We hoe vegetable beds for a group of growers and can't find drivers for the long weeding days.
We want a driverless straddle tractor that comes with its own hoe and can carry other tools.

1. Volume is 20 a year. The builder is a small farm-machinery fabricator, with no moulds or press tools made for one product.
2. Beds carry four crop rows, 350 mm apart. Hoe all five gaps in one pass and leave at least 100 mm untouched along each row.
3. Hoeing depth must be adjustable to 60 mm. In each gap the tool must follow bumps and hollows of 40 mm.
4. Wheelings are 1.9 m or 2.1 m between centres, depending on the farm. One machine must suit both.
5. Plants stand up to 300 mm tall during hoeing. With the hoe lifted, the machine must also cross a 600 mm crop on the middle 900 mm of the bed.
6. Other tools have ISO 730 category 2 hitches with the standard 610 mm mast: 28 mm lower pins, shoulders 825 mm apart, 25.4 mm top pin. Lift 700 kg, centred 610 mm behind the lower link ends.
7. Powered tools need 15 kW of electricity or 25 l/min of oil.
8. Hoe at 5 km/h against 3 kN of draught for 16 hours without refuelling or charging. Travel at 8 km/h.
9. At hoeing height, climb an 8° slope with the 700 kg tool lifted, without rearing.
10. If a person is in the way, stop within 2 m from 8 km/h on level ground. People must also be able to stop it at the machine and by radio.
11. For transport, with the hoe on: at most 4.0 m long, 2.5 m wide, 2.6 m high and 3,500 kg.
12. It works in dust, mud and rain, on days up to 40 °C.

**Design reasoning**

**What the bed and the tool fix**

The rows lie 175 and 525 mm from the centre, so five shares run at 0, 350 and 700 mm. I budget 2.7 t for the robot and 0.2 t for the hoe. I estimate the bare robot's centre of mass at 570 mm ahead of the rear axle. The 700 kg tool sits 1,056 mm behind it, and the front kingpins 1,630 mm ahead. That leaves (2,700 × 570 − 700 × 1,056) / 1,630 = 490 kg on the front wheels and 14.3 kN on each rear wheel. For turns I add a third of that sideways, 4.7 kN.

**Straddling at two heights**

A fixed frame tall enough for the 600 mm crop would carry its load high all day. I let the body rise instead: from hoeing height it goes 100 mm down and 400 mm up.

At the rear, a 200 mm square leg slides on a 160 mm mast. At the front, telescopes would need their own widening slides. A parallelogram arm hung from the same side frame as the leg lets one cylinder widen both wheels of a side. The arm is 825 mm long, and from 7° to 46.5° of droop it matches the leg's travel. The parallelogram keeps the kingpin upright.

**Sixteen hours away from a charger**

Hoeing takes 3 kN of draught plus about 2.3 kN of rolling resistance, at 1.39 m/s. That is 7.4 kW at the ground, or about 10 kW with losses and controls. Sixteen hours on batteries needs 160 kWh. At 150 kg per 11.5 kWh pack that is 2.1 t, which breaks the mass limit.

I therefore use two packs, 23 kWh, and an 18 kW diesel with a 15 kW generator. At 2.8 kWh per litre, the 65 litre tank gives 182 kWh.

**Driving and stopping on two wheels**

Steered front wheels would need actuators out at the wheels. Free castors need none, because the two rear drives steer by their difference in speed.

Each 32 N m motor works through an 80:1 planetary hub on two 30220 taper roller bearings and gives 2.33 kN m after losses. Both wheels pull 2 × 2,330 / 0.605 = 7.7 kN. Climbing 8° with the tool needs 3,400 × 9.81 × (0.139 + 0.08) = 7.3 kN. At 237° per second the wheels give 9 km/h.

Spring brakes of 32 N m on the motors hold 8.5 kN at the ground, or 2.5 m/s² with the tool on. Scanners, radars, buttons and the radio stop share a two-channel loop that drops the brakes and the drive enable together.

**Keeping the castors on the ground**

Each front pod hides twelve steel plates, 126 kg. Without them the front load with the tool would fall from 490 to about 200 kg. With no tool on, a turn puts 1.5 kN sideways on each castor and 1,500 × 790 / 50,300 = 24 MPa in the 80 mm kingpin. The blow of a ditch edge, with the notch at the pin's 1 mm fillet, is still to be worked out.

**Slides and arms at full reach**

Square tube serves as both structure and guide, with acetal pads and pucks shimmed to take up tube tolerance. With the legs out, pad and puck are still 290 mm apart. The lift cylinder stands 460 mm ahead of the axle, so under braking the worst puck carries (4.2 × 1,195 + 14.3 × 460) / 290 = 40 kN, under 4 MPa on its 125 mm face. The smaller pad above it takes 36 kN at 5 MPa, which the acetal's maker has to confirm. In a turn the top of the mast sees 18.5 kN m / 222,000 mm³ = 83 MPa.

At the widest track, the top pads are 315 mm from their pucks. The rear cross beam, 120 mm square by 8, then carries about 20 kN at 535 mm, plus half the moment of the side load with the legs out: (20,000 × 535 + 4,700 × 1,830 / 2) / 116,000 = 129 MPa.

The leg cylinder gives 35 kN even when pulling, against 14.3 kN of load and about 14 kN of friction in the slide. The arm cylinder gives 6 kN m on its shortest lever, against 4.6 kN × 0.82 m = 3.8 kN m with no tool on, when the castors carry most. The track cylinder pulls 47 kN. All have load-holding valves.

**A hitch that keeps to the row**

Swaying links would let the hoe drift into the plants. Mine don't sway, and shims set each link 6 mm either way. At the top of the lift, where they are weakest, the two cylinders give 12.6 kN m at the links. There a short top link also tips the tool up, so its 6.9 kN acts on up to 1.05 m: 7.2 kN m.

My hoe's mast is 840 mm high and its top link pins under the deck. For 610 mm masts, two arms swing down and offer holes at 1,050 and 985 mm.

**Five gaps, each at its own depth**

A rigid bar would skim hollows and dig into humps. Each share hangs on its own 200 mm parallelogram behind a gauge wheel and floats 52 mm either way. The tine slides in its clamp for depths of 0 to 80 mm.

**Tube, plate and folds**

At 20 a year without dedicated tooling, the frame is sawn S355 tube and laser-cut S355 plate, welded. Pin holes of the hitch hangers and arm clevises are drilled in line after welding, since weld distortion would misalign them. Bosses that take bushes are honed then too. The 30 mm pins are turned from 42CrMo4, and their circlips sit on shims that take up weld scatter. Body covers are cut and folded from 2.5 mm aluminium, and the pods 2 mm steel. Tyres, wheel gearboxes, motors, cylinders, engine, batteries and, apart from the stop board, the electronics are bought.

**Cables, assembly and service**

Motor cables run in conduit from deck to drive housing, with a free bow for the leg's travel. The pod cable is tied along the top of the arm. It flexes near the pivots and, as the track widens, below the deck. Hoses sit in screwed clips under the deck.

The chassis is welded and painted, then takes the hitch, the side frames with legs, the arms and the pods. Power units, looms, covers, hoe and rear wheels follow. The engine's air and fuel filters, its dipstick and the radiator's chaff screen are reached through a hatch in the bonnet. The battery disconnects are behind hinged doors. A cap on each rear hub frees the wheel for towing.

**Check against the brief**

- Rows: the 220 mm shares leave 130 mm, so steering and 2 mm of play at the hitch may take up 15 mm. To be tested; beyond that, the shares must be narrower.
- Depth and float: the ranges are met, 80 mm and ±52 mm. Only its own weight holds each element down, so keeping depth in hard soil is to be tested. If they ride up, they need springs.
- Wheelings: met, 1.8 to 2.4 m.
- 300 mm plants: met at hoeing height, where the legs' feet are lowest at 340 mm. At the lowest body setting the hitch hangers come down to 261 mm, so hoeing there suits only young plants.
- 600 mm crop: met with legs out and hoe up. The shares clear about 725 mm, and the motor covers leave 998 mm even at the narrowest track.
- Hitch and 700 kg: met, 825 mm between shoulders, 28 and 25.4 mm pins, 610 mm mast, and 12.6 kN m of lift against 7.2.
- Tool power: met, 156 A × 96 V = 15 kW, and 25 l/min at 180 bar. Driving at the same time draws on the batteries: 23 kWh, or 2.3 hours at 10 kW. The growers must say whether that is enough.
- Speed: met, 9 km/h, and 7.7 kN of pull against 5.3 when hoeing.
- Sixteen hours: about 18 by calculation, to be tested.
- Slope: climbing has only 5% in hand at rated torque. At the heavier estimate below it takes 3,730 × 9.81 × 0.219 = 8.0 kN, over the rated 7.7. The controller must then allow peak torque, now kept for draught, as far as the motors' heat permits. I estimate rearing at 14°, and the controller stops at 10°. To be tested.
- Stopping: 1.0 m of braking plus 0.4 m of reaction, to be tested. Stops at the machine and by radio: met, with four buttons and the remote control.
- Transport: met, about 3.5 m long, 2.19 m wide at the 1.9 m track with castors straight, and 2.3 m high when lowered.
- Mass: 2,905 kg budgeted. A heavier piece-by-piece estimate of 3,230 kg also fits, with 270 kg left for the stronger mast joint and the wheel guards. To be weighed.
- Weather and heat: the generator's inverter should reach 40 + 450 × 0.075 = 74 °C, to be tested. Its limit, and the heat of batteries and motors, are still to be worked out. Against dust, mud and rain most electronics are sealed to IP66 or better; the rest, such as the batteries, contactor box, scanners and wheel motors, need a stated rating too.

These weak spots stay open. Fully raised with the heavy tool, it would rear at about 10°, so the controller allows only 6° there and limits reversing to 2 km/h, falling to 0.5 km/h at that slope. The castors lift at 9.81 × tan 10° = 1.7 m/s² and the brakes give 2.5, so an emergency stop in reverse can lift them. From 2 km/h on the flat that raises the centre of mass by at most 0.556² / (2 × 9.81) = 16 mm, and tipping takes 20; from 0.5 km/h at 6° it is 1 mm of 3. To be tested, after the centre of mass is measured and the speed limits are set by it. The joint between mast and side frame is the hardest-worked weld, at an estimated 235 MPa under the side load. Every turn brings that load back, and fillet welds endure less than 100 MPa of it, so the joint must be reinforced to a fatigue calculation, at some cost in weight and clear of the leg, which comes within 18 mm of it when the body is lowered. The drive wheels have no guards and rely on the radars. Each leg must carry a fixed guard round its wheel, whose clearance over mud and plants has to be worked out within the 2.5 m transport width.

Still missing from the model below:
- Mast joint and wheel guards: no robot is built before they are drawn.

design.py (build123d, millimetres) builds the pieces and their assembly, and ends with product, the parts list, where each made piece names the folder of its shop programs. Part 1 of 6:

FILE: design.py
"""X points to the robot's left, y to the rear, z up; the origin is on the ground between the rear wheels.
Side views are (y, z) points; a third number is a corner's radius or a hole's diameter."""
import functools
import math

from build123d import *


# Stance
HALF_TRACK = 950
REAR_RADIUS, REAR_WIDTH, REAR_BEAD = 605, 270, 406  # tyre 270/75 R32
FRONT_RADIUS, FRONT_WIDTH, FRONT_BEAD = 320, 184, 203  # ribbed tyre on a 16 inch rim
LUGS, LUG_DEPTH = 20, 38
BELLY, DECK_UNDERSIDE, DECK_T = 1350, 1510, 10
DECK = DECK_UNDERSIDE + DECK_T
TRACK_RANGE, HEIGHT_RANGE, ARM_RANGE, HITCH_RANGE = (-50, 250), (-100, 400), (-7, 32.5), (-32, 27)
CASTOR_ANGLE, HITCH_AT_WORK = {1: -18, -1: 9}, -6.4

# Tubes: width, height, wall
TRACK_SLEEVE = MAST = (160, 160, 8)
CROSS_BEAM = (120, 120, 8)
LEG_SLEEVE = (200, 200, 8)
SHOULDER_TUBE, KNEE_TUBE = (120, 200, 8), (100, 200, 6)
RAIL = (60, 120, 4)
HOOP = (30, 60, 3)
ANTENNA_BAR = (80, 120, 3)
ANTENNA_POST = (60, 80, 3)
HOE_BEAM, HOE_BAR, HOE_LEG, HOE_BRACE = (120, 120, 5), (60, 80, 5), (80, 60, 4), (40, 40, 3)

# Chassis
SLEEVE_YS, SLEEVE_Z, SLEEVE_END, SLEEVE_MITRE = (-620, -290), 1430, 630, 48  # the top wall, which bears the wheel's load, reaches furthest
TRACK_Y = sum(SLEEVE_YS) / 2
FRAME_FRONT, FRAME_REAR = SLEEVE_YS[0] - 80, SLEEVE_YS[1] + 80
RAIL_X, RAIL_Z, RAIL_NOSE = 220, 1450, -1750
RIB_YS = (-900, 30, 750)  # outriggers and hoops
DECK_EDGE, HOOP_BEND = 796, 120
TUNNEL_HALF, TUNNEL_FRONT, TUNNEL_TOP, TUNNEL_T, TUNNEL_BEND = 190, -100, 1800, 4, 6

# Slides
PAD, SHIM_T = (100, 80, 10.7), 1
PAD_INSERT, PAD_RECESS = (12, 8, 16, 1.5), 17  # the insert's diameter and length, and those of its flange
PAD_INSET, PAD_CORNER, PAD_SCREWS = 45, 6, (-30, 30)
PAD_LEAD, TRACK_PAD_X = 1, {1: 665, 0: 530, -1: 505}  # top, side and bottom pads
PUCK_D, MAST_PUCK_D, PUCK_SPIGOT, PUCK_INSET, MAST_PUCK_INSET = 80, 125, 20, 45, 65
SIDE_X, SIDE_T, BEAM_LENGTH = 775, 15, 720
MAST_X, MAST_Y, MAST_FOOT, MAST_TOP = 695, SLEEVE_YS[1], 440, 1358
LEG_FOOT, LEG_TOP = 340, 1240

# Pins, bushes and cylinders
PIN, PIN_HOLE, BUSH_OD, BUSH_LENGTH, BOSS_OD = 30, 30.3, 34, 30, 50
BOSS_HOLE, CLIP_PLAY = BOSS_OD + 0.3, 0.4
PIN_SHIMS = 3  # under each circlip: 0 to 6 of shim rings take up what a welded, painted clevis is off its width
PRESSED_PIN_ROOM = 1.5  # a pin that is pressed in can't slide, and needs only the room
EYE_WIDTH, LUG_T, LUG_REACH = 35, 12, 70
LUG_X = (EYE_WIDTH + 1 + LUG_T) / 2
LUG_GRIP = 2 * LUG_X + LUG_T
DEAD_LENGTH = 225  # a closed cylinder, pin to pin, less its stroke
TRACK_CYLINDER, LEG_CYLINDER, ARM_CYLINDER, HITCH_CYLINDER = (70, 35, 300), (63, 35, 500), (63, 35, 130), (63, 35, 200)  # bore, rod, stroke
LEG_CYLINDER_Y = MAST_Y - LEG_SLEEVE[1] / 2 - LUG_REACH

# Wheel drive: x from the middle of the robot, (y, z) from the axle
DRIVE_PLATE_X, DRIVE_PLATE_T, HOUSING_X, HOUSING_T = 759, 20, 611, 6
HOUSING = [(-190, 330), (80, 195), (195, 80), (195, -80), (80, -195), (-190, -260)]
REDUCER_CIRCLE, MOTOR_CIRCLE, BRAKE_CIRCLE, COVER_CIRCLE = 310, 222, 132, 316
MOTOR_LENGTH, BRAKE_LENGTH, WHEEL_RATIO = 120, 55, 80
MOTOR_SHAFT, MOTOR_JOURNAL, SHAFT_PLAY, SHAFT_LEAD = 25, 30, 0.03, 1  # sun and brake hub slide onto the shaft by hand, H7 on g6
MOTOR_KEY, KEYWAY = (8, 3), (8.05, 3.3)  # DIN 6885 8 x 7: width, and height over the shaft
BRAKE_HUB, BRAKE_CLIP_T = (2, 25.8), 1.2  # the hub's ends, from the motor's tail
MOTOR_COVER_T, MOTOR_COVER = 2, [(0, 0), (110, 0, 8), (140, 60, 8), (170, 60)]  # inside
DISC_X, DISC_T, DISC_D, DISC_HOLE, WHEEL_STUD, RIM_STUD = 1040, 12, 790, 17.5, 34, 55
HUB_CIRCLE, HUB_PILOT, RIM_CIRCLE = 203.2, 152.4, 730  # eight-stud hub, ISO 5711
DISC_BORE = HUB_PILOT + 0.2

# Front arm: a parallelogram from the shoulder to the knuckle
SHOULDER, ARM_LENGTH, ARM_DROOP, ARM_WIDTH, ARM_T = (-700, 1200), 825, 14, 150, 6
STAY, STAY_OFFSET = (25, 46), (40, -80)
ARM_CYLINDER_BASE, ARM_BELLY = (-605, 1035), (-410, -170)  # on the shoulder; along the arm
CHEEK_GAP, CHEEK_T = 152, 15
CHEEK_X, PIVOT_GRIP = (CHEEK_GAP + CHEEK_T) / 2, CHEEK_GAP + 2 * CHEEK_T
WRIST = (130, SHOULDER[1] - ARM_LENGTH * math.sin(math.radians(ARM_DROOP)))  # from the kingpin
KINGPIN_Y = SHOULDER[0] - ARM_LENGTH * math.cos(math.radians(ARM_DROOP)) - WRIST[0]

# Castor, from the kingpin
TRAIL, FORK_HALF, FORK_T, FORK_TOP, DOUBLER_T = 90, 112, 10, 750, 15
FORK_FLAT, FORK_BEND = 70, 24
DOUBLER_HALF, FORK_RIB_T, FORK_RIB_DEPTH, SPIGOT = 70, 10, 68, 70
HEAD_FOOT, HEAD_TOP, HEAD_OD, CUP_SEATS = 775, 1010, 130, (810, 950)
KINGPIN_BEARING, HUB_BEARING = (80, 110, 20), (100, 180, 37)  # 32916 and 30220
FLANGE_BOLTS, FLANGE_HEIGHT = 92, 44.4  # UCF207
FRONT_CIRCLE, FRONT_PILOT = 140, 94  # five-bolt hub

# Pod, inside faces, from the kingpin
POD_HALF, POD_T, POD_FACE, POD_CHAMFER, POD_FOOT = 136, 2, -618, 26, 388
POD_BACK, POD_CROWN, POD_CREASE, POD_BROW, POD_CHIN = (138, 1130), (-186, 1402), (-288, 1198), (-540, 1050), (POD_FACE, 874)
POD_ARCH = [(-560, POD_FOOT), (-477, 650), (-421, 727), (-325, 789), (POD_BACK[0], 910)]
SLIT = (654, 692)
RADAR, RADAR_SCREWS, RADAR_SOCKET, POD_RADAR_Z = (110, 90, 50), (-35, 35), (0, -12, 0), 1200
RADAR_HOLES = [(0, 22.3), *((x, 5.5) for x in RADAR_SCREWS)]
SCANNER_SCREWS = [(x, z) for x in (-25, 25) for z in (708, 740)]
BULKHEAD_Y, BULKHEAD_T, BULKHEAD_BOLTS = -100, 8, [(x, z) for x in (-118, 118) for z in (885, 1100)]
BALLAST, BALLAST_PLATES, BALLAST_Z, BALLAST_RODS = (200, 270, 25), 12, 985, (-85, 85)  # 126 kg over each castor
POD_LAMP_Y, POD_STOP_Z, POD_STOP_HOLE, POD_STRUT, STRUT_D, STRUT_TAP = -125, 1330, 22.3, (-550, 790), 12, 14

# Body, inside faces
SKIN_T, BODY_HALF, SILL, WAIST, ROOF = 2.5, 797, 1390, 1815, 2110
BONNET_END, TAIL = -960, 780
NOSE_FOOT, NOSE_LEAN = (-1930, 1348), 10
NOSE = [(193, 1348), (262, 1409), (358, 2174), (277, 2310)]  # x, z
NOSE_OPENING, NOSE_FIELD = [(200, 1436, 70), (296, 2268, 70)], [(168, 1470, 45), (258, 2234, 45)]
BAR_Y, BAR_Z, BAR_HALF, WING_LENGTH, WING_RISE, POST_X, BAR_LAMP_X = -350, 2295, 440, 510, 5, 260, 480

# Hitch, ISO 730 category 2
HITCH_SPAN, BALL_ROOM, HANGER_GAP, HANGER_T = 825, 49, 82, 10  # between an implement's shoulders; from shoulder to linch pin, in which a ball floats 2 each way
HITCH_X, HANGER_GRIP = (HITCH_SPAN + BALL_ROOM) / 2, HANGER_GAP + 2 * HANGER_T
# The links don't sway, so that the hoe keeps to its rows. Shims, moved from one end of a link's boss to the other, set each hook 6 in or out
LINK_SHIMS = 6
LINK_BOSS = HANGER_GAP - 1 - 2 * LINK_SHIMS
LINK_LENGTH, LINK_RISE, LINK_ROD_AT, HITCH_Z = 800, 6, 280, 500
LINK_PIVOT = (-350, HITCH_Z - LINK_LENGTH * math.sin(math.radians(LINK_RISE)))
HITCH_Y = LINK_PIVOT[0] + LINK_LENGTH * math.cos(math.radians(LINK_RISE))
LIFT_PIVOT, LIFT_LENGTH, LIFT_DROOP, LIFT_CYLINDER_AT, HITCH_CYLINDER_BASE = (-400, 1220), 420, 25, 270, (-310, 585)
TOP_ANCHOR, MAST_PIN_Z = (-130, 1375), 1340  # this hoe's mast is 840 high, where the standard has 610
DROP_PIVOT, DROP_HOLES = (TOP_ANCHOR[0], 1460), (410, 475)  # two arms swing down to anchor the top link of a 610 mast
DROP_LOCK, LOCK_PIN_LENGTH = DROP_PIVOT[1] - TOP_ANCHOR[1], 110
LOCK_PIN_PULLS = {"drop lock": LOCK_PIN_LENGTH + 8, "top link lock": LOCK_PIN_LENGTH + LUG_T + 9}
LOWER_BALL, TOP_BALL = (28.7, 45), (25.7, 51)  # bore, width
BALL_D, LATCH_TRAVEL = 56, 30
PEG_AT, PEG_HOLE = 34, 12.3

# Hoe: y from the lower hitch pins
HOE_BEAM_Y, HOE_BEAM_Z, HOE_WIDTH, HOE_HEAD, A_FRAME_Y, A_FRAME_LEAN, BRACE_LEAN = 350, 740, 1800, 1230, 80, 23, 24
ELEMENTS, ROW_PITCH, GAUGE_RADIUS, GAUGE_Y = 5, 350, 110, 20
SHARE_DEPTH, CLAMP_T = 30, 20  # the tine slides in its clamp for depths of 0 to 80
ELEMENT_PIVOT, ELEMENT_SPREAD, ELEMENT_LINK, ELEMENT_DROOP = (-90, 505), 110, 200, 15  # a parallelogram that floats 104
ELEMENT_BAR, ELEMENT_EYE, ELEMENT_T, ELEMENT_PIN, ELEMENT_BUSH, ELEMENT_STOP_D = (40, 30), 18, 6, 16, (18, 15), 16
TINE, TINE_Y, TINE_Z, TINE_PAD_T, TINE_CLAMP_T = (32, 12), 200, 430, 15, 10

# Power and control units. A case: width, length, height, and its four bolts' spacing
BATTERY_CASE, POWER_BOX_CASE, INVERTER_CASE = (330, 640, 340, (364, 560)), (360, 260, 130, (394, 220)), (160, 170, 80, (130, 196))
COMPUTER_CASE, CONTROLLER_CASE, JUNCTION_CASE = (170, 150, 70, (196, 120)), (170, 150, 45, (196, 120)), (170, 170, 60, (196, 140))
TANK_CASE, STARTER_CASE, OIL_UNIT_CASE = (440, 500, 320, (474, 440)), (130, 190, 200, (164, 150)), (440, 500, 12, (474, 440))
MANIFOLD_CASE, OUTLET_CASE, RADIATOR_CASE = (310, 140, 70, (344, 100)), (190, 150, 420, (150, 184)), (400, 70, 530, (2 * RAIL_X, 40))
BATTERY_AT, POWER_BOX_AT, OIL_UNIT_AT, TANK_AT, STARTER_AT = (450, -510), (0, -290), (500, 455), (-500, 455), (-660, -80)  # the track's pad screws and pins stay open beside the batteries
FUSE_BOX_CASE, FUSE_BOX_AT = (70, 100, 120, (44, 124)), (-715, -745)
RECTIFIER_CASE, RECTIFIER_AT, RECTIFIER_DUCT = (240, 170, 150, (200, 196)), (-420, -65), (190, 60)  # the generator's inverter
COMPUTER_AT, CONTROLLER_AT, JUNCTION_AT, STOP_BOX_AT = (-120, -830), (120, -830), (-120, -620), (125, -640)
MANIFOLD_AT, OUTLET_AT, RADIATOR_Y = (0, -790), (-610, 455), -1715
LEG_GLAND_AT, POD_GLAND_AT, DECK_PASS_AT, VALVE_PLUG_AT = (600, 150), (700, -845), (330, 130), (0, -736)
INVERTER_X, INVERTER_YS, EARTH_AT = 95, (50, 330, 610), (290, 742)
FLYWHEEL, ENGINE_FEET, SAE5_CIRCLE = (0, -1142, 1620), (-390, -70), 333.4
FOOT_T, BED_T = 7, 10
ENGINE_BED = DECK_UNDERSIDE + BED_T
MOTOR_FAN, BAY_FAN = (120, 50, 116), (190, 65, 176)  # diameter, height, screws' spacing
RIVET_NUT, CLINCH = (9, 12), {4: (5.4, 7.9, 2), 6: (8.7, 11, 4)}  # hole and countersink; hole, body and height
STOP_BOX, STOP_BOARD, BOARD_SCREWS = (170, 170, 60, (196, 140)), (130, 96), (120, 86)
EXHAUST_FROM, FUEL_COCK_AT, FUEL_RETURN_AT, TUNNEL_CLIP = (250, FLYWHEEL[1], 1950), (-300, 265), (-300, 325), (-58, 1752)
FUSE_COVER, FUSE_Z, CONDUIT_HOLE = (260, 80), 66, 40.5  # on the back of the contactor box, over the deck
WALL_PASSES, PASS_HOLE, PASS_BORE = [(-370, 2036), (140, 2036), (-265, 1566)], 76, 70  # generator; engine control; starter and lamps

# Materials and finishes
S355, S235, DC01, PIN_STEEL = "structural steel S355", "mild steel S235", "steel DC01", "alloy steel 42CrMo4"
SHEET_ALU, TUBE_ALU, ACETAL = "aluminium 5052-H32", "aluminium 6063-T6", "acetal (POM)"
BLUE, DARK, PALE, SILVER = "#4f6b88 paint", "#262b31 paint", "#cfd3da paint", "#8e949b paint"
RED, GREEN, ZINC = "#8c1f24 paint", "#1f9a35 paint", "zinc steel"
EDGE_BREAK = 0.3  # chamfer on the cut edges that a hand meets; it is in the programs and left off the solids
SEAM_BREAK = 0.2  # less on an edge that is welded corner to corner
PITCH = {3: 0.5, 4: 0.7, 5: 0.8, 6: 1, 8: 1.25, 10: 1.5, 12: 1.75, 14: 2, 16: 2, 20: 1.5, 22: 1.5, 40: 1.5}

OUT, IN, BACK, FRONT, UP, DOWN = (1, 0, 0), (-1, 0, 0), (0, 1, 0), (0, -1, 0), (0, 0, 1), (0, 0, -1)
BOTH = (1, -1)
HAND = {1: "left", -1: "right"}
STANDING = (Align.CENTER, Align.CENTER, Align.MIN)
HANGING = (Align.CENTER, Align.CENTER, Align.MAX)


# ---------------------------------------------------------------- The parts list

def listed(entry, tapped=(), studs=(), fine=None):
    """Puts a piece on the parts list under its function's name. tapped, studs: the diameters that are threads; fine: their pitch, if it isn't the usual one."""
    def mark(function):
        make = functools.cache(function)
        make.folder = function.__name__.removeprefix("make_")
        make.title, make.entry, make.tapped, make.studs = make.folder.replace("_", " ").capitalize(), entry, tapped, studs
        make.fine = fine
        return make
    return mark


def made(material, finish, tapped=()):
    return listed({"material": material, "finish": finish}, tapped)


def bought(what, material=None, finish=None, grams=None, tapped=(), studs=(), fine=None, **more):
    return listed({"bought": what, **({"material": material, "finish": finish, "grams": grams} if material else {"finish": ZINC}), **more}, tapped, studs, fine)


def locked(standard):
    """A standard screw that goes in with thread lock."""
    def mark(function):
        make = bought(standard)(function)
        make.title += ", thread lock"
        return make
    return mark


def round_faces(part):
    """Each whole cylinder of a piece: diameter, the two ends of its axis, and whether it is a shaft."""
    for face in part.faces().filter_by(GeomType.CYLINDER):
        rims = [e for e in face.edges().filter_by(GeomType.CIRCLE) if e.is_closed]
        if len(rims) == 2:
            spot = rims[0].position_at(0.3)
            yield round(2 * rims[0].radius, 3), rims[0].arc_center, rims[1].arc_center, face.normal_at(spot).dot(spot - rims[0].arc_center) > 0


def entry_of(make):
    """A piece's line in product, with its threads."""
    threads = [{"male": male, "d": d, "pitch": make.fine or PITCH[d], "from": list(a), "to": list(b)}
               for d, a, b, male in (round_faces(make()) if make.tapped or make.studs else ()) if d in (make.studs if male else make.tapped)]
    return {**({} if "bought" in make.entry else {"folder": make.folder}), **make.entry, **({"threads": threads} if threads else {})}


# ---------------------------------------------------------------- Shapes that recur

def toward(point, way, across=None):
    """The place at a point whose z axis looks that way."""
    return Plane(origin=point, z_dir=way, x_dir=across or (UP if abs(Vector(way).normalized().X) > 0.999 else Vector(OUT).project_to_plane(Plane((0, 0, 0), z_dir=way)))).location


def circle_of(count, diameter, start=0):
    return [(diameter / 2 * math.cos(a), diameter / 2 * math.sin(a)) for a in (math.radians(start + 360 * k / count) for k in range(count))]


def corners_of(width, height, at=(0, 0)):
    return [(at[0] + u * width / 2, at[1] + v * height / 2) for u, v in ((-1, -1), (1, -1), (1, 1), (-1, 1))]


def sized(points, size):
    return [(*p, size) for p in points]


def fan_screws(size, at=(0, 0)):
    return corners_of(size[2], size[2], at)


def by_size(holes):
    return [(d, [h[:2] for h in holes if h[2] == d]) for d in sorted({h[2] for h in holes})]


def plus(a, b):
    return (a[0] + b[0], a[1] + b[1])


def on_lever(pivot, angle, distance):
    return (pivot[0] + distance * math.cos(math.radians(angle)), pivot[1] + distance * math.sin(math.radians(angle)))


def symmetric(half):
    """An outline from its half at +x."""
    return [*map(tuple, half), *((-tuple(p)[0], *tuple(p)[1:]) for p in reversed(half))]


def outline(points):
    with BuildSketch() as sketch:
        Polygon(*[p[:2] for p in points], align=None)
        for radius in sorted({p[2] for p in points if len(p) == 3}):
            corners = sketch.vertices()
            fillet([min(corners, key=lambda c: math.dist((c.X, c.Y), p[:2])) for p in points if p[2:] == (radius,)], radius)
    return sketch.sketch


def plate(points, thickness, holes=(), windows=(), plane=Plane.YZ):
    """A flat plate, half of it on each side of the plane."""
    edge, openings = outline(points), [outline(w) for w in windows]
    with BuildPart() as part:
        with BuildSketch(plane):
            add(edge)
            if openings:
                add(openings, mode=Mode.SUBTRACT)
            for d, centres in by_size(holes):
                with Locations(*centres):
                    Circle(d / 2, mode=Mode.SUBTRACT)
        extrude(amount=thickness / 2, both=True)
    return part.part


def tube(section, length, holes=(), mitres=(0, 0)):
    """A length of box tube along z. holes: (the wall's outward direction, across, along, diameter); mitres lean across x."""
    width, height, wall = section
    slopes = [math.tan(math.radians(m)) * width for m in mitres]
    with BuildPart() as part:
        with BuildSketch(Plane.XY.offset(-width)):
            RectangleRounded(width, height, 2 * wall)
            RectangleRounded(width - 2 * wall, height - 2 * wall, wall, mode=Mode.SUBTRACT)
        extrude(amount=length + 2 * width)
        with BuildSketch(Plane.XZ):
            Polygon((-width, -slopes[0]), (width, slopes[0]), (width, length + slopes[1]), (-width, length - slopes[1]), align=None)
        extrude(amount=height, both=True, mode=Mode.INTERSECT)
        for (x, y, _), across, along, d in holes:
            with Locations(toward((x * width / 2 if x else across, y * height / 2 if y else across, along), (x, y, 0))):
                Cylinder(d / 2, 2 * wall + 2, mode=Mode.SUBTRACT)
    return part.part


def turned(profile, holes=()):
    """A round piece about z from its (radius, z) outline. holes: (x, y, diameter), right through."""
    section = outline(profile)
    with BuildPart() as part:
        with BuildSketch(Plane.XZ):
            add(section)
        revolve(axis=Axis.Z)
        for d, centres in by_size(holes):
            with Locations(*centres):
                Cylinder(d / 2, 2000, mode=Mode.SUBTRACT)
    return part.part


def ring(bore, outside, length, lead=0.0):
    a, b = bore / 2, outside / 2
    return turned([(a + lead, 0), (b, 0), (b, length), (a + lead, length), *([(a, length - lead), (a, lead)] if lead else [])])


def normal_of(points):
    return sum((Vector(a).cross(Vector(b)) for a, b in zip(points, [*points[1:], points[0]])), Vector()).normalized()


def folded(facets, outward, thickness, radius, holes=(), windows=()):
    """Folded sheet from the corners of its facets, each of which shares an edge with one before it.
    The metal lies on the first facet's outward side. holes: (x, y, z, diameter) and windows: (corners, radius) lie on a facet."""
    facets = [[Vector(p) for p in facet] for facet in facets]
    if normal_of(facets[0]).dot(Vector(outward)) < 0:
        facets[0].reverse()
    folds = []
    for k, facet in enumerate(facets[1:], 1):
        parent, i = next((j, i) for j in range(k) for i in range(len(facets[j])) if facets[j][i - 1] in facet and facets[j][i] in facet)
        a, b = facets[parent][i - 1], facets[parent][i]
        if facet[facet.index(a) - 1] != b:
            facet.reverse()
        folds.append((parent, i, k, facet.index(a), a, (b - a).normalized()))
    normals, bends = [normal_of(facet) for facet in facets], []
    for parent, i, child, j, start, along in folds:
        angle = math.atan2(normals[parent].cross(normals[child]).dot(along), normals[parent].dot(normals[child]))
        face_radius = radius if angle > 0 else radius + thickness
        setback, spans = face_radius * math.tan(abs(angle) / 2), []
        for facet, end, inward in ((facets[parent], i, normals[parent].cross(along)), (facets[child], j, along.cross(normals[child]))):
            for corner, neighbour in ((end - 1, end - 2), (end, (end + 1) % len(facet))):
                side = facet[neighbour] - facet[corner]
                facet[corner] += side * (setback / side.dot(inward))
            spans.append(sorted((facet[c] - start).dot(along) for c in (end - 1, end)))
        first, last = max(s[0] for s in spans), min(s[1] for s in spans)
        root, up = start + normals[parent].cross(along) * setback, normals[parent] * thickness
        strip = [root + along * first, root + along * last, root + along * last + up, root + along * first + up]
        bends.append((strip, Axis(root - normals[parent] * math.copysign(face_radius, angle), along * math.copysign(1, angle)), abs(math.degrees(angle))))
    flats = [Face(Wire.make_polygon(facet)) for facet in facets]
    with BuildPart() as part:
        for flat, normal in zip(flats, normals):
            extrude(flat, amount=thickness, dir=normal)
        for strip, axis, degrees in bends:
            revolve(Face(Wire.make_polygon(strip)), axis, degrees)
        for *centre, d in holes:
            with Locations(toward(centre, min(flats, key=lambda flat: flat.distance_to(tuple(centre))).normal_at())):
                Cylinder(d / 2, 2 * thickness + 2, mode=Mode.SUBTRACT)
        for corners, rounding in windows:
            opening = Face(Wire.make_polygon(corners))
            extrude(opening.fillet_2d(rounding, opening.vertices()), amount=thickness + 1, both=True, mode=Mode.SUBTRACT)
    return part.part


def band(points, x0, x1):
    """The facets of a strip from x0 to x1 that follows a side view."""
    return [[(x0, *a), (x1, *a), (x1, *b), (x0, *b)] for a, b in zip(points, points[1:])]


def channel(points, y0, y1):
    """The facets of a strip from y0 to y1 that follows a front view."""
    return [[(a[0], y0, a[1]), (a[0], y1, a[1]), (b[0], y1, b[1]), (b[0], y0, b[1])] for a, b in zip(points, points[1:])]


def on_facet(corners, y, z):
    """The point of a slanting facet's plane at y and z."""
    n, origin = normal_of(corners), Vector(corners[0])
    return (origin.X - (n.Y * (y - origin.Y) + n.Z * (z - origin.Z)) / n.X, y, z)


def other_hand(shape):
    with BuildPart() as part:
        add(shape)
        mirror(about=Plane.YZ, mode=Mode.REPLACE)
    return part.part

# ---------------------------------------------------------------- Body

def on_nose(x, z):
    return (x, NOSE_FOOT[0] + (z - NOSE_FOOT[1]) * math.tan(math.radians(NOSE_LEAN)), z)


NOSE_LOW, NOSE_JAW, NOSE_TEMPLE, NOSE_TOP = (on_nose(*p) for p in NOSE)
NOSE_OUT = Vector(FRONT).rotate(Axis.X, -NOSE_LEAN)
WAIST_CORNER = (BODY_HALF, BONNET_END, WAIST)
CHEEK = [NOSE_JAW, WAIST_CORNER, NOSE_TEMPLE]
CHEEK_OUT = normal_of(CHEEK)
CHEEK_DIP = on_facet(CHEEK, -1518, 1977)
SILL_CORNER = (BODY_HALF, BONNET_END + (WAIST - SILL) * CHEEK_OUT.Z / CHEEK_OUT.Y, SILL)
BROW = [NOSE_TOP, NOSE_TEMPLE, CHEEK_DIP]
CREST, ROOF_CORNER = on_facet(BROW, -1590, NOSE_TOP[2]), on_facet(BROW, BONNET_END, ROOF)
ROOF_HALF = ROOF_CORNER[0]
SLOPE_OUT = Vector(ROOF - WAIST, 0, BODY_HALF - ROOF_HALF).normalized()
CHEEK_LAMP, FLANK_LAMP, DOOR_LATCH = on_facet(CHEEK, -1770, 1505), (BODY_HALF, 640, 1460), (BODY_HALF, -220, 1652)
SILENCER_AT = (640, -90)
TAIL_STOP, KEY_SWITCH, SOUNDER_AT, TAIL_RADAR = (745, TAIL, 1570), (-240, TAIL, 1690), (240, TAIL, 1690), (595, TAIL, 1880)
FILLER, MAINS_INLET, BAY_FAN_AT, OIL_COOLER_Z = (-440, 1795), (INVERTER_X, 1848), (250, 1970), 1700
MODEM_AERIAL_AT, RECEIVER_AT = (-110, -810), (-100, -690)
CAM_DEPTH, CAM_REACH, KEEPER_DEPTH = 20, 45, 17.8  # a door lock's cam
HINGE_DROP, HINGE_SCREWS, DOOR_HINGE_YS, DOOR_SWING = 6, [(-18, 28), (18, 28)], (-820, -220), 40
DOOR_HINGE = (ROOF_HALF - HINGE_DROP * math.tan(math.acos(SLOPE_OUT.Z) / 2), ROOF - HINGE_DROP)
# The engine hatch in the right cheek, from the middle of its sill; its hinged edge rises toward the nose
ENGINE_HATCH_AT, HATCH_HEIGHT, HATCH_RISE, HATCH_HINGE_X, HATCH_SWING, HATCH_LOCK = (-1470, 1555), 350, 20, 220, 130, (0, 30)
HATCH_HINGE = Pos(0, HATCH_HEIGHT) * Rot(0, 0, HATCH_RISE)
RIGHT_CHEEK_OUT, HATCH_SILL = (Vector(-x, y, z) for x, y, z in (CHEEK_OUT, on_facet(CHEEK, *ENGINE_HATCH_AT)))
RIGHT_CHEEK = Plane(origin=HATCH_SILL, x_dir=Vector(UP).cross(RIGHT_CHEEK_OUT), z_dir=RIGHT_CHEEK_OUT)


def floor_height(y):
    return NOSE_FOOT[1] + (SILL - NOSE_FOOT[1]) * (y - NOSE_FOOT[0]) / (SILL_CORNER[1] - NOSE_FOOT[0])


def on_slope(x, y):
    return (x, y, WAIST + (BODY_HALF - x) * (ROOF - WAIST) / (BODY_HALF - ROOF_HALF))


INTAKE_TOP = on_facet(CHEEK, -1720, NOSE_JAW[2] + floor_height(-1720) - floor_height(NOSE_JAW[1]))
INTAKE_END = on_facet(CHEEK, -1540, floor_height(-1540))
INTAKE_FOOT = tuple(Vector(NOSE_LOW) + Vector(INTAKE_TOP) - Vector(NOSE_JAW))
SCREW_ROW, ROOF_SCREWS = 15, (-350, 350)  # to each side of a hoop's middle
REAR_DOOR_ROWS = (RIB_YS[1] + SCREW_ROW, RIB_YS[2] + SCREW_ROW)
DOOR_PEGS = [on_slope(600, y) for y in REAR_DOOR_ROWS]  # a rear door hangs on them while its screws are out
FLOOR_SCREWS = [(s * x, RIB_YS[0], SILL) for s in BOTH for x in (330, 716)]
TAIL_SCREWS = [(s * x, TAIL, z) for s in BOTH for x, z in ((BODY_HALF - HOOP[0] / 2, 1600), (250, ROOF - HOOP[0] / 2))]
BONNET_FIXINGS = [(x, RIB_YS[0] - SCREW_ROW) for x in ROOF_SCREWS]
POST_BOLTS, ROOF_BEAM_T = corners_of(100, 120), 4


def flank_screws(rows):
    return [(BODY_HALF, y, 1560) for y in rows]


def slope_screws(rows):
    return [on_slope(540, y) for y in rows]


def nose_window(half):
    return [on_nose(x, z) for x, z, _ in symmetric(half)], half[0][2]


def nose_lining():
    return [on_nose(*p) for p in symmetric([(NOSE_OPENING[0][0] + 20, NOSE_OPENING[0][1] - 20), (NOSE_OPENING[1][0] + 16, 2215), (268, NOSE_OPENING[1][1] + 20)])]


@made(SHEET_ALU, BLUE)
def make_nose_frame():
    return folded([[on_nose(*p) for p in symmetric(NOSE)]], FRONT, SKIN_T, 0, windows=[nose_window(NOSE_OPENING)])


@made("acrylic", "#19c45f plastic")
def make_nose_light_guide():
    return folded([nose_lining()], BACK, 4, 0, windows=[nose_window(NOSE_FIELD)])


@made(SHEET_ALU, PALE)
def make_nose_panel():
    return folded([nose_lining()], BACK, SKIN_T, 0)


@made(SHEET_ALU, BLUE)
def make_left_cheek():
    """The bonnet's flank, with a lip over the air intake."""
    a, b = Vector(INTAKE_TOP), Vector(INTAKE_END)
    along = (b - a).normalized()
    flare = (CHEEK_OUT + along.cross(CHEEK_OUT) * 0.6).normalized() * 32
    lip = [INTAKE_TOP, INTAKE_END, b + flare - along * 8, a + flare + along * 30]
    return folded([[NOSE_JAW, NOSE_TEMPLE, CHEEK_DIP, WAIST_CORNER, SILL_CORNER, INTAKE_END, INTAKE_TOP], lip], OUT, SKIN_T, 3, [(*CHEEK_LAMP, 16.5)])


def hatch_outline(gap=0):
    rear, chin, brow = gap - 340, 430 - gap, 335 - gap
    top = [(u, HATCH_HEIGHT - gap + u * math.tan(math.radians(HATCH_RISE))) for u in (brow, rear)]
    return sized([(rear, gap), (chin, gap), *top], 22 - gap)


def hatch_hinge_screws(way):
    """Those in the cheek (1) or in the hatch (-1)."""
    return [tuple((HATCH_HINGE * Pos(s * HATCH_HINGE_X + u, way * v)).position)[:2] for s in BOTH for u, v in HINGE_SCREWS]


@made(SHEET_ALU, BLUE)
def make_right_cheek():
    blank, opening = other_hand(make_left_cheek()), outline(hatch_outline())
    with BuildPart() as cheek:
        add(blank)
        with BuildSketch(RIGHT_CHEEK):
            add(opening)
            with Locations(*hatch_hinge_screws(1)):
                Circle(2.75)
        extrude(amount=2 * SKIN_T, both=True, mode=Mode.SUBTRACT)
    return cheek.part


@made(SHEET_ALU, BLUE)
def make_engine_hatch():
    """Dipstick, oil filler, air and fuel filters and the coolant bottle lie behind it, and the chaff screen draws out through it."""
    return plate(hatch_outline(2), SKIN_T, [*sized(hatch_hinge_screws(-1), 5.5), (*HATCH_LOCK, 22.3)], plane=Plane.XY.offset(SKIN_T / 2))


@made(SHEET_ALU, BLUE)
def make_hatch_keeper():
    """The lock's cam rides up either ramp."""
    return plate(symmetric([(40, 0), (40, 6 - KEEPER_DEPTH, 3), (10, -KEEPER_DEPTH)]), 6, plane=Plane.XZ)


@made(SHEET_ALU, BLUE)
def make_left_brow():
    grip = [on_facet(BROW, y, z) for y, z in corners_of(110, 28, (-1350, 2107))]
    return folded([[*BROW, ROOF_CORNER, CREST], [CHEEK_DIP, WAIST_CORNER, ROOF_CORNER]], OUT, SKIN_T, 3, windows=[(grip, 12)])


@made(SHEET_ALU, BLUE)
def make_right_brow():
    return other_hand(make_left_brow())


@made(SHEET_ALU, BLUE)
def make_bonnet_top():
    facets = [symmetric([CREST, ROOF_CORNER]), symmetric([NOSE_TOP, CREST]), symmetric([ROOF_CORNER, (ROOF_HALF, RIB_YS[0] - 1, ROOF)])]
    return folded(facets, UP, SKIN_T, 3, [(*p, ROOF, 8) for p in BONNET_FIXINGS])


@made(SHEET_ALU, DARK)
def make_bonnet_floor():
    chin = [NOSE_LOW, NOSE_JAW, INTAKE_TOP, INTAKE_FOOT]
    facets = [symmetric([NOSE_LOW, INTAKE_FOOT, INTAKE_END, SILL_CORNER]), chin, [(-x, y, z) for x, y, z in chin], symmetric([SILL_CORNER, (BODY_HALF - 4, RIB_YS[0] + 25, SILL)])]
    inlet = symmetric([(180, -1912), (250, -1768)])
    outlets = [corners_of(220, 28, (s * 400, y)) for s in BOTH for y in range(-1230, -1000, 38)] + [corners_of(360, 28, (0, y)) for y in range(-1230, -1000, 38)]
    vents = [([(x, y, floor_height(y)) for x, y in opening], 10) for opening in (inlet, *outlets)]
    across, along = Vector(NOSE_JAW) - Vector(NOSE_LOW), Vector(INTAKE_FOOT) - Vector(NOSE_LOW)
    gill = [Vector(NOSE_LOW) + across * u + along * v for u, v in corners_of(0.7, 0.66, (0.5, 0.4))]
    return folded(facets, DOWN, SKIN_T, 3, sized(FLOOR_SCREWS, 8), vents + [([(s * x, y, z) for x, y, z in gill], 10) for s in BOTH])


def door_leaf(y):
    return toward((DOOR_HINGE[0], y, DOOR_HINGE[1]), SLOPE_OUT, FRONT)


def mid_door(notch=()):
    """Flank and shoulder ahead of the seam, arched over the side frame and hinged under the roof's edge."""
    front, rear, top = BONNET_END + 3, RIB_YS[1] - 2, ROOF_HALF + 4
    flank = [(front, WAIST), (SILL_CORNER[1] + 3, SILL), (-850, SILL), (-810, 1502), (-200, 1502), (-160, SILL), (rear, SILL), (rear, WAIST)]
    shoulder = [(BODY_HALF, front), (BODY_HALF, rear), *notch, (top, rear), (top, front)]
    holes = [(*(door_leaf(y) * Pos(*p, HINGE_DROP)).position, 5.5) for y in DOOR_HINGE_YS for p in HINGE_SCREWS]
    return folded([[(BODY_HALF, *p) for p in flank], [on_slope(*p) for p in shoulder]], OUT, SKIN_T, 3, [*holes, (*DOOR_LATCH, 22.3)])


@made(SHEET_ALU, BLUE)
def make_left_mid_door():
    """Its notch lets it swing up round the silencer, and slide off it."""
    (x, y), rear = SILENCER_AT, RIB_YS[1] - 2
    return mid_door([(x + 64, rear), (x + 64, y - 28), (x + 30, y - 63), (x - 68, y - 63), (x - 95, y - 28), (x - 95, rear)])


@made(SHEET_ALU, BLUE)
def make_right_mid_door():
    return other_hand(mid_door())


@made(SHEET_ALU, BLUE)
def make_left_rear_door():
    facets = channel([(BODY_HALF, SILL), (BODY_HALF, WAIST), (ROOF_HALF, ROOF)], RIB_YS[1] + 2, TAIL)
    return folded(facets, OUT, SKIN_T, 3, [*sized(flank_screws(REAR_DOOR_ROWS) + slope_screws(REAR_DOOR_ROWS), 8), *sized(DOOR_PEGS, 9.5), (*FLANK_LAMP, 16.5)])


@made(SHEET_ALU, BLUE)
def make_right_rear_door():
    return other_hand(make_left_rear_door())


ROOF_FIXINGS = [(x, y + SCREW_ROW) for x in ROOF_SCREWS for y in RIB_YS]
ROOF_HINGE_SCREWS = [(s * (DOOR_HINGE[0] - inward), y + along) for s in BOTH for y in DOOR_HINGE_YS for along, inward in HINGE_SCREWS]


@made(SHEET_ALU, BLUE)
def make_roof():
    posts = [(s * POST_X, BAR_Y) for s in BOTH]
    holes = sized(ROOF_FIXINGS, 8) + sized([plus(p, b) for p in posts for b in POST_BOLTS], 10) + sized(posts, 40) + sized([MODEM_AERIAL_AT, RECEIVER_AT], 16.5)
    holes += sized(ROOF_HINGE_SCREWS, 5.5)
    return plate(symmetric([(ROOF_HALF - 1, RIB_YS[0] + 1), (ROOF_HALF - 1, TAIL)]), SKIN_T, holes, plane=Plane.XY)


@made(SHEET_ALU, BLUE)
def make_roof_beam():
    """Carries an antenna post from hoop to hoop."""
    ends, flange = (RIB_YS[0] + HOOP[1] / 2 + 2, RIB_YS[1] - HOOP[1] / 2 - 2), ROOF_BEAM_T - HOOP[0]
    facets = channel([(-75, 0), (75, 0), (75, flange)], *ends) + channel([(-75, 0), (-75, flange)], *ends)
    return folded(facets, UP, ROOF_BEAM_T, 6, [(x, BAR_Y + y, 0, 10) for x, y in POST_BOLTS] + [(0, BAR_Y, 0, 40)])


@made(SHEET_ALU, BLUE)
def make_tail_panel():
    half = [(TUNNEL_HALF, TUNNEL_TOP), (TUNNEL_HALF, SILL), (BODY_HALF, SILL), (BODY_HALF, WAIST), (ROOF_HALF, ROOF)]
    vents, fans = [sized(corners_of(280, 10, (OIL_UNIT_AT[0], OIL_COOLER_Z + 20 * k)), 4) for k in range(-4, 5)], symmetric([BAY_FAN_AT])
    holes = [(x, z, 8) for x, _, z in TAIL_SCREWS] + [(x, z, 22.3) for x, _, z in (*symmetric([TAIL_STOP]), KEY_SWITCH, SOUNDER_AT)]
    holes += [(x + u, z, d) for x, _, z in symmetric([TAIL_RADAR]) for u, d in RADAR_HOLES]
    holes += [(*FILLER, PASS_HOLE), (*MAINS_INLET, 66), *sized(fans, BAY_FAN[0] - 14), *sized([p for at in fans for p in fan_screws(BAY_FAN, at)], 5.5)]
    return plate(symmetric(half), SKIN_T, holes, vents, Plane.XZ)


WALL_Y = RIB_YS[0] - HOOP[1] / 2
WALL_SCREWS = [(x, WALL_Y, z) for x, _, z in TAIL_SCREWS]


@made(SHEET_ALU, SILVER)
def make_engine_bulkhead():
    """Keeps the radiator's air from the batteries and inverters."""
    half = [(BODY_HALF - 3, DECK_UNDERSIDE + 2), (BODY_HALF - 3, WAIST - 1, 10), (ROOF_HALF - 1, ROOF - 3, 10)]
    holes = [(x, z, 8) for x, _, z in WALL_SCREWS] + sized([*WALL_PASSES, EXHAUST_FROM[::2]], PASS_HOLE)
    return plate(symmetric(half), SKIN_T, holes, plane=Plane.XZ)


# ---------------------------------------------------------------- Antenna bar

POST_FOOT_T, LAMP_STUD = 12, 20
LAMP_HEIGHT = 72
POST_LENGTH = BAR_Z - ANTENNA_BAR[0] / 2 - ROOF - SKIN_T - POST_FOOT_T
ANTENNA_AT, BAR_LAMP_AT = WING_LENGTH - 60, BAR_LAMP_X - BAR_HALF
GROMMET_X, GROMMET_D = 410, 16
WING_SCREW_AT = WING_LENGTH - 30


@made(TUBE_ALU, BLUE)
def make_antenna_bar():
    holes = [(wall, 0, BAR_HALF + s * x, d) for s in BOTH for wall, x, d in ((IN, POST_X, 25), (BACK, GROMMET_X, GROMMET_D))]
    return tube(ANTENNA_BAR, 2 * BAR_HALF, holes, (WING_RISE / 2, -WING_RISE / 2))


@made(TUBE_ALU, BLUE, tapped=[5])
def make_antenna_wing():
    return tube(ANTENNA_BAR, WING_LENGTH, [(OUT, 0, ANTENNA_AT, 16.5), (IN, 0, BAR_LAMP_AT, 16.5), *((wall, 0, WING_SCREW_AT, 5) for wall in (FRONT, BACK))], (WING_RISE / 2, 0))


@made(TUBE_ALU, DARK)
def make_antenna_post():
    return tube(ANTENNA_POST, POST_LENGTH)


@made(SHEET_ALU, DARK, tapped=[8])
def make_post_foot():
    return plate(sized(corners_of(130, 150), 12), POST_FOOT_T, [*sized(POST_BOLTS, 8), (0, 0, 40)], plane=Plane.XY)


@made(SHEET_ALU, BLUE, tapped=[16])
def make_lamp_boss():
    return plate(sized(corners_of(56, 56), 8), LAMP_STUD, [(0, 0, 16)], plane=Plane.XY)


# ---------------------------------------------------------------- Pod

def pod_slope(top, foot):
    """A plane on a slope of the pod: origin at its upper edge, y up the slope, z outward."""
    return Plane(origin=(0, *top), x_dir=OUT, z_dir=(0, foot[1] - top[1], top[0] - foot[0]))


WINDOW_SLOPE, HATCH_SLOPE = pod_slope(POD_CROWN, POD_CREASE), pod_slope(POD_CREASE, POD_BROW)
WINDOW, WINDOW_AT = (176, 126), (0, -86)
WINDOW_PANE = sized(corners_of(WINDOW[0] + 28, WINDOW[1] + 28, WINDOW_AT), 20)
HATCH, HATCH_AT = (256, 276), (0, -146)
HATCH_SCREWS = [(-114, -70), (114, -70), (-114, -200), (114, -200), (0, -22), (0, -270)]
POD_EDGE = POD_FACE + POD_CHAMFER
POD_TEMPLE = (POD_EDGE, POD_CHIN[1] + POD_CHAMFER * (POD_BROW[1] - POD_CHIN[1]) / (POD_BROW[0] - POD_FACE))
POD_FLAT = POD_HALF - POD_CHAMFER
CAMERA_SCREWS, POD_HUB_SCREWS = [(s * 60, -160) for s in BOTH], [(s * 85, 20) for s in BOTH]


@made(DC01, BLUE)
def make_pod_side():
    return plate([POD_BACK, (POD_BACK[0], POD_CROWN[1]), POD_CROWN, POD_CREASE, POD_BROW, POD_TEMPLE, (POD_EDGE, POD_FOOT), *POD_ARCH], POD_T, [(*POD_STRUT, 6.6)])


@made(S235, ZINC, tapped=[6])
def make_pod_strut():
    """Ties the flanks together over the scanner."""
    return turned(both_walls([(0, POD_HALF - STRUT_TAP), (3, POD_HALF - STRUT_TAP), (3, POD_HALF), (STRUT_D / 2, POD_HALF)]))


@made(DC01, BLUE)
def make_pod_hood():
    nape = (POD_BACK[0], POD_CROWN[1])
    facets = band([POD_BROW, POD_CREASE, POD_CROWN, nape, POD_BACK], -POD_HALF, POD_HALF)
    facets.append(symmetric([(POD_HALF, *POD_BROW), (POD_HALF, *POD_TEMPLE), (POD_FLAT, *POD_CHIN)]))
    holes = [(*HATCH_SLOPE.from_local_coords(p), CLINCH[4][0]) for p in HATCH_SCREWS] + [(*p, POD_CROWN[1], 5.5) for p in CAMERA_SCREWS + POD_HUB_SCREWS]
    holes += [(0, POD_LAMP_Y, POD_CROWN[1], 16.5), (0, POD_BACK[0], POD_STOP_Z, POD_STOP_HOLE), *((x, POD_BACK[0], POD_RADAR_Z, d) for x, d in RADAR_HOLES)]
    windows = [([WINDOW_SLOPE.from_local_coords(p) for p in corners_of(*WINDOW, WINDOW_AT)], 20),
               ([HATCH_SLOPE.from_local_coords(p) for p in corners_of(HATCH[0] - 56, HATCH[1] - 56, HATCH_AT)], 20)]
    return folded(facets, UP, POD_T, 2.5, holes, windows)


def pod_front(foot, top, temple, holes=()):
    wings = [[(s * POD_FLAT, POD_FACE, foot), (s * POD_HALF, POD_EDGE, foot), (s * POD_HALF, POD_EDGE, temple), (s * POD_FLAT, POD_FACE, top)] for s in BOTH]
    return folded([symmetric([(POD_FLAT, POD_FACE, foot), (POD_FLAT, POD_FACE, top)]), *wings], FRONT, POD_T, 2.5, holes)


@made(DC01, BLUE)
def make_pod_face():
    return pod_front(SLIT[1], POD_CHIN[1], POD_TEMPLE[1], [(x, POD_FACE, z, 5.5) for x, z in SCANNER_SCREWS])


@made(DC01, BLUE)
def make_pod_skirt():
    return pod_front(POD_FOOT, SLIT[0], SLIT[0])


@made(DC01, BLUE)
def make_pod_hatch():
    return plate(sized(corners_of(*HATCH, HATCH_AT), 36), POD_T, sized(HATCH_SCREWS, 5), plane=Plane.XY.offset(POD_T / 2))


@made(S355, BLUE, tapped=[8])
def make_pod_bulkhead():
    """An arch that drops over the ballast."""
    jamb, head = BALLAST[0] / 2 + 2, BALLAST_Z + BALLAST[1] / 2 + 1
    return plate(symmetric([(jamb, head, 2), (jamb, 870), (jamb + 6, 860), (POD_HALF, 860), (POD_HALF, head + 30)]), BULKHEAD_T, sized(BULKHEAD_BOLTS, 8), plane=Plane.XZ)


@made(S235, DARK)
def make_ballast_plate():
    return plate(sized(corners_of(*BALLAST[:2]), 10), BALLAST[2], [(0, z, 18) for z in BALLAST_RODS], plane=Plane.XZ)


@made("acrylic", "#10161c plastic")
def make_pod_window():
    return plate(WINDOW_PANE, 3, plane=Plane.XY.offset(-1.5))


# ---------------------------------------------------------------- Wheels, about z

def both_walls(half):
    return [*half, *((p[0], -p[1], *p[2:]) for p in reversed(half))]


REAR_WHEEL = "farm tyre 270/75 R32 on rim W8 x 32 with stud ring"
FRONT_WHEEL = "ribbed implement tyre 185/65-16 on five-bolt rim"


@bought(REAR_WHEEL, "rubber NR", "black rubber", 58000)
def make_rear_tyre():
    half, crown = REAR_WIDTH / 2, REAR_RADIUS - LUG_DEPTH
    outside = [(REAR_BEAD, 80), (REAR_BEAD, 102), (REAR_BEAD + 27, 102), (452, half - 14), (474, half - 3), (498, half), (crown - 42, half - 4), (crown - 14, half - 26), (crown, 40)]
    casing = turned(both_walls(outside) + both_walls([(485, half - 22), (crown - 44, half - 44)])[::-1])
    with BuildPart() as lug:
        for z, lead, wide, root, top in ((-16, -80, 34, 545, -8), (56, -10, 42, 547, -1), (half - 14, 28, 46, 510, -14), (half + 2, 35, 46, 513, -26)):
            with BuildSketch(Plane.XY.offset(z)):
                Polygon((root, lead - wide * 0.7), (REAR_RADIUS + top, lead - wide / 2), (REAR_RADIUS + top, lead + wide / 2), (root, lead + wide * 0.7), align=None)
        loft(ruled=True)
    rows = [lug.part, lug.part.mirror(Plane.XY).rotate(Axis.Z, 180 / LUGS)]
    with BuildPart() as tyre:
        add([casing, *(row.rotate(Axis.Z, 360 * k / LUGS) for row in rows for k in range(LUGS))])
    return tyre.part


@bought(REAR_WHEEL, "steel", SILVER, 34000, studs=[16])
def make_rear_rim():
    seat, face = REAR_BEAD, DISC_X - HALF_TRACK
    hoop = turned(both_walls([(seat - 30, 34), (seat - 5, 58), (seat - 5, 107), (seat + 16, 107), (seat + 22, 118), (seat + 27, 116), (seat + 22, 102), (seat, 102), (seat, 55), (seat - 25, 31)]))
    flange = ring(RIM_CIRCLE - 50, 2 * seat - 6, 10)
    with BuildPart() as rim:
        add(hoop)
        with Locations((0, 0, face - 10)):
            add(flange)
        with Locations(*sized(circle_of(8, RIM_CIRCLE, 22.5), face)):
            Cylinder(8, RIM_STUD, align=STANDING)
    return rim.part


@made(S355, SILVER)
def make_wheel_disc():
    holes = sized(circle_of(8, HUB_CIRCLE) + circle_of(8, RIM_CIRCLE, 22.5), DISC_HOLE)
    return turned([(DISC_BORE / 2, 0), (DISC_D / 2, 0), (DISC_D / 2, DISC_T), (DISC_BORE / 2, DISC_T)], holes)

@bought(FRONT_WHEEL, "rubber NR", "black rubber", 11000)
def make_front_tyre():
    half, r = FRONT_WIDTH / 2, FRONT_RADIUS
    ribs = [(r - 7, 58), (r - 17, 55), (r - 16, 48), (r - 4, 45), (r, 22), (r - 11, 19), (r - 11, 13), (r, 10)]
    outside = both_walls([(FRONT_BEAD, 56), (FRONT_BEAD, 70), (FRONT_BEAD + 19, 70), (262, half + 4, 45), (r - 14, half - 8, 20), *ribs])
    return turned(outside + both_walls([(262, half - 10, 35), (r - 26, half - 22, 15)])[::-1])


@bought(FRONT_WHEEL, "steel", SILVER, 9000)
def make_front_rim():
    seat = FRONT_BEAD
    lip = [(seat - 4, 42), (seat - 4, 74), (seat + 11, 74), (seat + 15, 82), (seat + 19, 80), (seat + 15, 70), (seat, 70), (seat, 40), (seat - 18, 26)]
    web = [(seat - 22, -28), (seat - 22, 0), (FRONT_PILOT / 2, 0), (FRONT_PILOT / 2, 6), (seat - 22, 6), (seat - 22, 28)]
    return turned(both_walls(lip) + web, sized(circle_of(5, FRONT_CIRCLE, 90), 15.5))


FORK_BOLTS, FORK_YS, FORK_SEAM = corners_of(FLANGE_BOLTS, FLANGE_BOLTS, (TRAIL, FRONT_RADIUS)), (-90, 190), 628
FORK_ROOF, FORK_HOLE = FORK_TOP - FORK_T, 14
FORK_EAVES = FORK_ROOF + FORK_FLAT - FORK_HALF


@made(S355, BLUE)
def make_fork_crown():
    facets = channel([(-FORK_FLAT, FORK_ROOF), (FORK_FLAT, FORK_ROOF)], *FORK_YS)
    for s in BOTH:
        facets += channel([(s * FORK_FLAT, FORK_ROOF), (s * FORK_HALF, FORK_EAVES), (s * FORK_HALF, FORK_SEAM)], *FORK_YS)
    return folded(facets, UP, FORK_T, FORK_BEND, [(0, 0, FORK_ROOF, SPIGOT + 0.3)])


@made(S355, BLUE)
def make_fork_doubler():
    return plate(sized(corners_of(120, 2 * DOUBLER_HALF), 6), DOUBLER_T, [(0, 0, SPIGOT + 0.3)], plane=Plane.XY.offset(-DOUBLER_T / 2))


@made(S355, DARK)
def make_fork_rib():
    """One at each end of the doubler takes the kingpin's moment out to the legs; it arches over the tyre."""
    toe = [(FORK_HALF, FORK_SEAM + 4), (FORK_HALF - 7, FORK_SEAM + 4), (FORK_HALF - 20, FORK_ROOF - FORK_RIB_DEPTH, 30)]
    return plate(symmetric([(FORK_FLAT, FORK_ROOF, FORK_BEND + 6), (FORK_HALF, FORK_EAVES, FORK_BEND + 6), *toe]), FORK_RIB_T, plane=Plane.XZ)


@made(S355, BLUE, tapped=[20])
def make_fork_leg():
    foot = FRONT_RADIUS - 70
    shape = [(FORK_YS[0], FORK_SEAM), (TRAIL - 66, foot, 20), (TRAIL + 70, foot, 20), (FORK_YS[1], FORK_SEAM)]
    return plate(shape, FORK_T, [*sized(FORK_BOLTS, FORK_HOLE), (TRAIL, FRONT_RADIUS, 20)])


# ---------------------------------------------------------------- Front arm, from the shoulder pin, lying along -y

ARM_WEBS = (50 - ARM_T / 2, -36)
ARM_SLOT, ARM_SLOT_YS = (90, 10), range(-150, -600, -90)


@made(S355, BLUE)
def make_arm_side():
    end = -ARM_LENGTH - 50
    shape = [(50, 50, 49), (50, -50, 49), (-60, -50, 20), (-148, -205, 40), (ARM_BELLY[0], ARM_BELLY[1] - 55, 60), (-600, -132), (-735, -112, 20), (-765, -50, 10), (end, -50, 49), (end, 50, 49)]
    return plate(shape, ARM_T, [(0, 0, BOSS_HOLE), (-ARM_LENGTH, 0, BOSS_HOLE), (*ARM_BELLY, BOSS_HOLE)])


@made(S355, BLUE)
def make_arm_web():
    slots = [sized(corners_of(*ARM_SLOT, (0, y)), 4) for y in ARM_SLOT_YS]
    return plate(symmetric([(ARM_WIDTH / 2 - ARM_T, -ARM_LENGTH), (ARM_WIDTH / 2 - ARM_T, 0)]), ARM_T, windows=slots, plane=Plane.XY)


@made(S355, DARK)
def make_arm_stay():
    half = [(42, 42, 41), (-30, 42, 30), (-110, STAY[1] / 2, 60), (-ARM_LENGTH + 110, STAY[1] / 2, 60), (-ARM_LENGTH + 30, 42, 30), (-ARM_LENGTH - 42, 42, 41)]
    return plate(both_walls(half), STAY[0], [(0, 0, BOSS_HOLE), (-ARM_LENGTH, 0, BOSS_HOLE)])


@made(S355, BLUE)
def make_arm_boss():
    return ring(BUSH_OD, BOSS_OD, CHEEK_GAP - 1, 1)


@made(S355, BLUE)
def make_belly_boss():
    return ring(PIN_HOLE, BOSS_OD, (PIVOT_GRIP - EYE_WIDTH - 1) / 2, 1)


@made(S355, BLUE)
def make_shoulder_spacer():
    return ring(PIN_HOLE, BOSS_OD, (CHEEK_GAP - EYE_WIDTH - 1) / 2, 1)


# ---------------------------------------------------------------- Chassis

WALLS = (OUT, IN, BACK, FRONT)


def pad_holes(along):
    return [(wall, across, along, 9) for wall in WALLS for across in PAD_SCREWS]


def for_rivet_nuts(blank, spots):
    r, head = (d / 2 for d in RIVET_NUT)
    hole = turned([(0, 1), (head + 1, 1), (r, r - head), (r, -6), (0, -6)])
    with BuildPart() as part:
        add(blank)
        with Locations(*spots):
            add(hole, mode=Mode.SUBTRACT)
    return part.part


def feet(case, at=(0, 0)):
    return corners_of(*case[3], at)


TUNNEL_SCREWS = [(s * (TUNNEL_HALF + 30), y) for s in BOTH for y in (-60, 340, 690)]
SILENCER_BOLTS = corners_of(110, 110)
INVERTER_SPOTS = [(s * INVERTER_X, y) for y in INVERTER_YS for s in BOTH][:5]


@made(S355, DARK)
def make_track_sleeve():
    holes = [(wall, across, SLEEVE_END + s * TRACK_PAD_X[wall[0]], 9) for s in BOTH for wall in WALLS for across in PAD_SCREWS]
    return tube(TRACK_SLEEVE, 2 * SLEEVE_END, holes, (-SLEEVE_MITRE, SLEEVE_MITRE))


@made(S355, DARK)
def make_spine():
    return tube(CROSS_BEAM, SLEEVE_YS[1] - SLEEVE_YS[0] - TRACK_SLEEVE[1], [(BACK, 0, 85, 10)])


BED_HOLES = [(0, FLYWHEEL[1] + y, 10) for y in ENGINE_FEET] + [(0, RADIATOR_Y + s * RADIATOR_CASE[3][1] / 2, 8) for s in BOTH]


@made(S355, DARK)
def make_front_rail():
    return tube(RAIL, FRAME_FRONT - RAIL_NOSE, [(FRONT, 0, y - RAIL_NOSE, d + 2) for _, y, d in BED_HOLES])


@made(S355, DARK, tapped=[8, 10])
def make_engine_bed():
    return plate(symmetric([(25, RAIL_NOSE + 5, 6), (25, FLYWHEEL[1] - 30, 6)]), BED_T, BED_HOLES, plane=Plane.XY.offset(BED_T / 2))


@made(S355, DARK)
def make_rear_rail():
    return tube(RAIL, TAIL - FRAME_REAR, [(FRONT, 0, y - FRAME_REAR, 10) for x, y in TUNNEL_SCREWS if x > 0])


@made(S355, DARK)
def make_nose_member():
    return tube(RAIL, 2 * RAIL_X - RAIL[0], [(OUT, 0, RAIL_X - RAIL[0] / 2, 10)])


@made(S355, DARK)
def make_outrigger():
    root = RAIL_X + RAIL[0] / 2
    return for_rivet_nuts(tube(RAIL, DECK_EDGE - root), [toward((0, -RAIL[1] / 2, x - root), FRONT) for x, _, _ in FLOOR_SCREWS if x > 0])
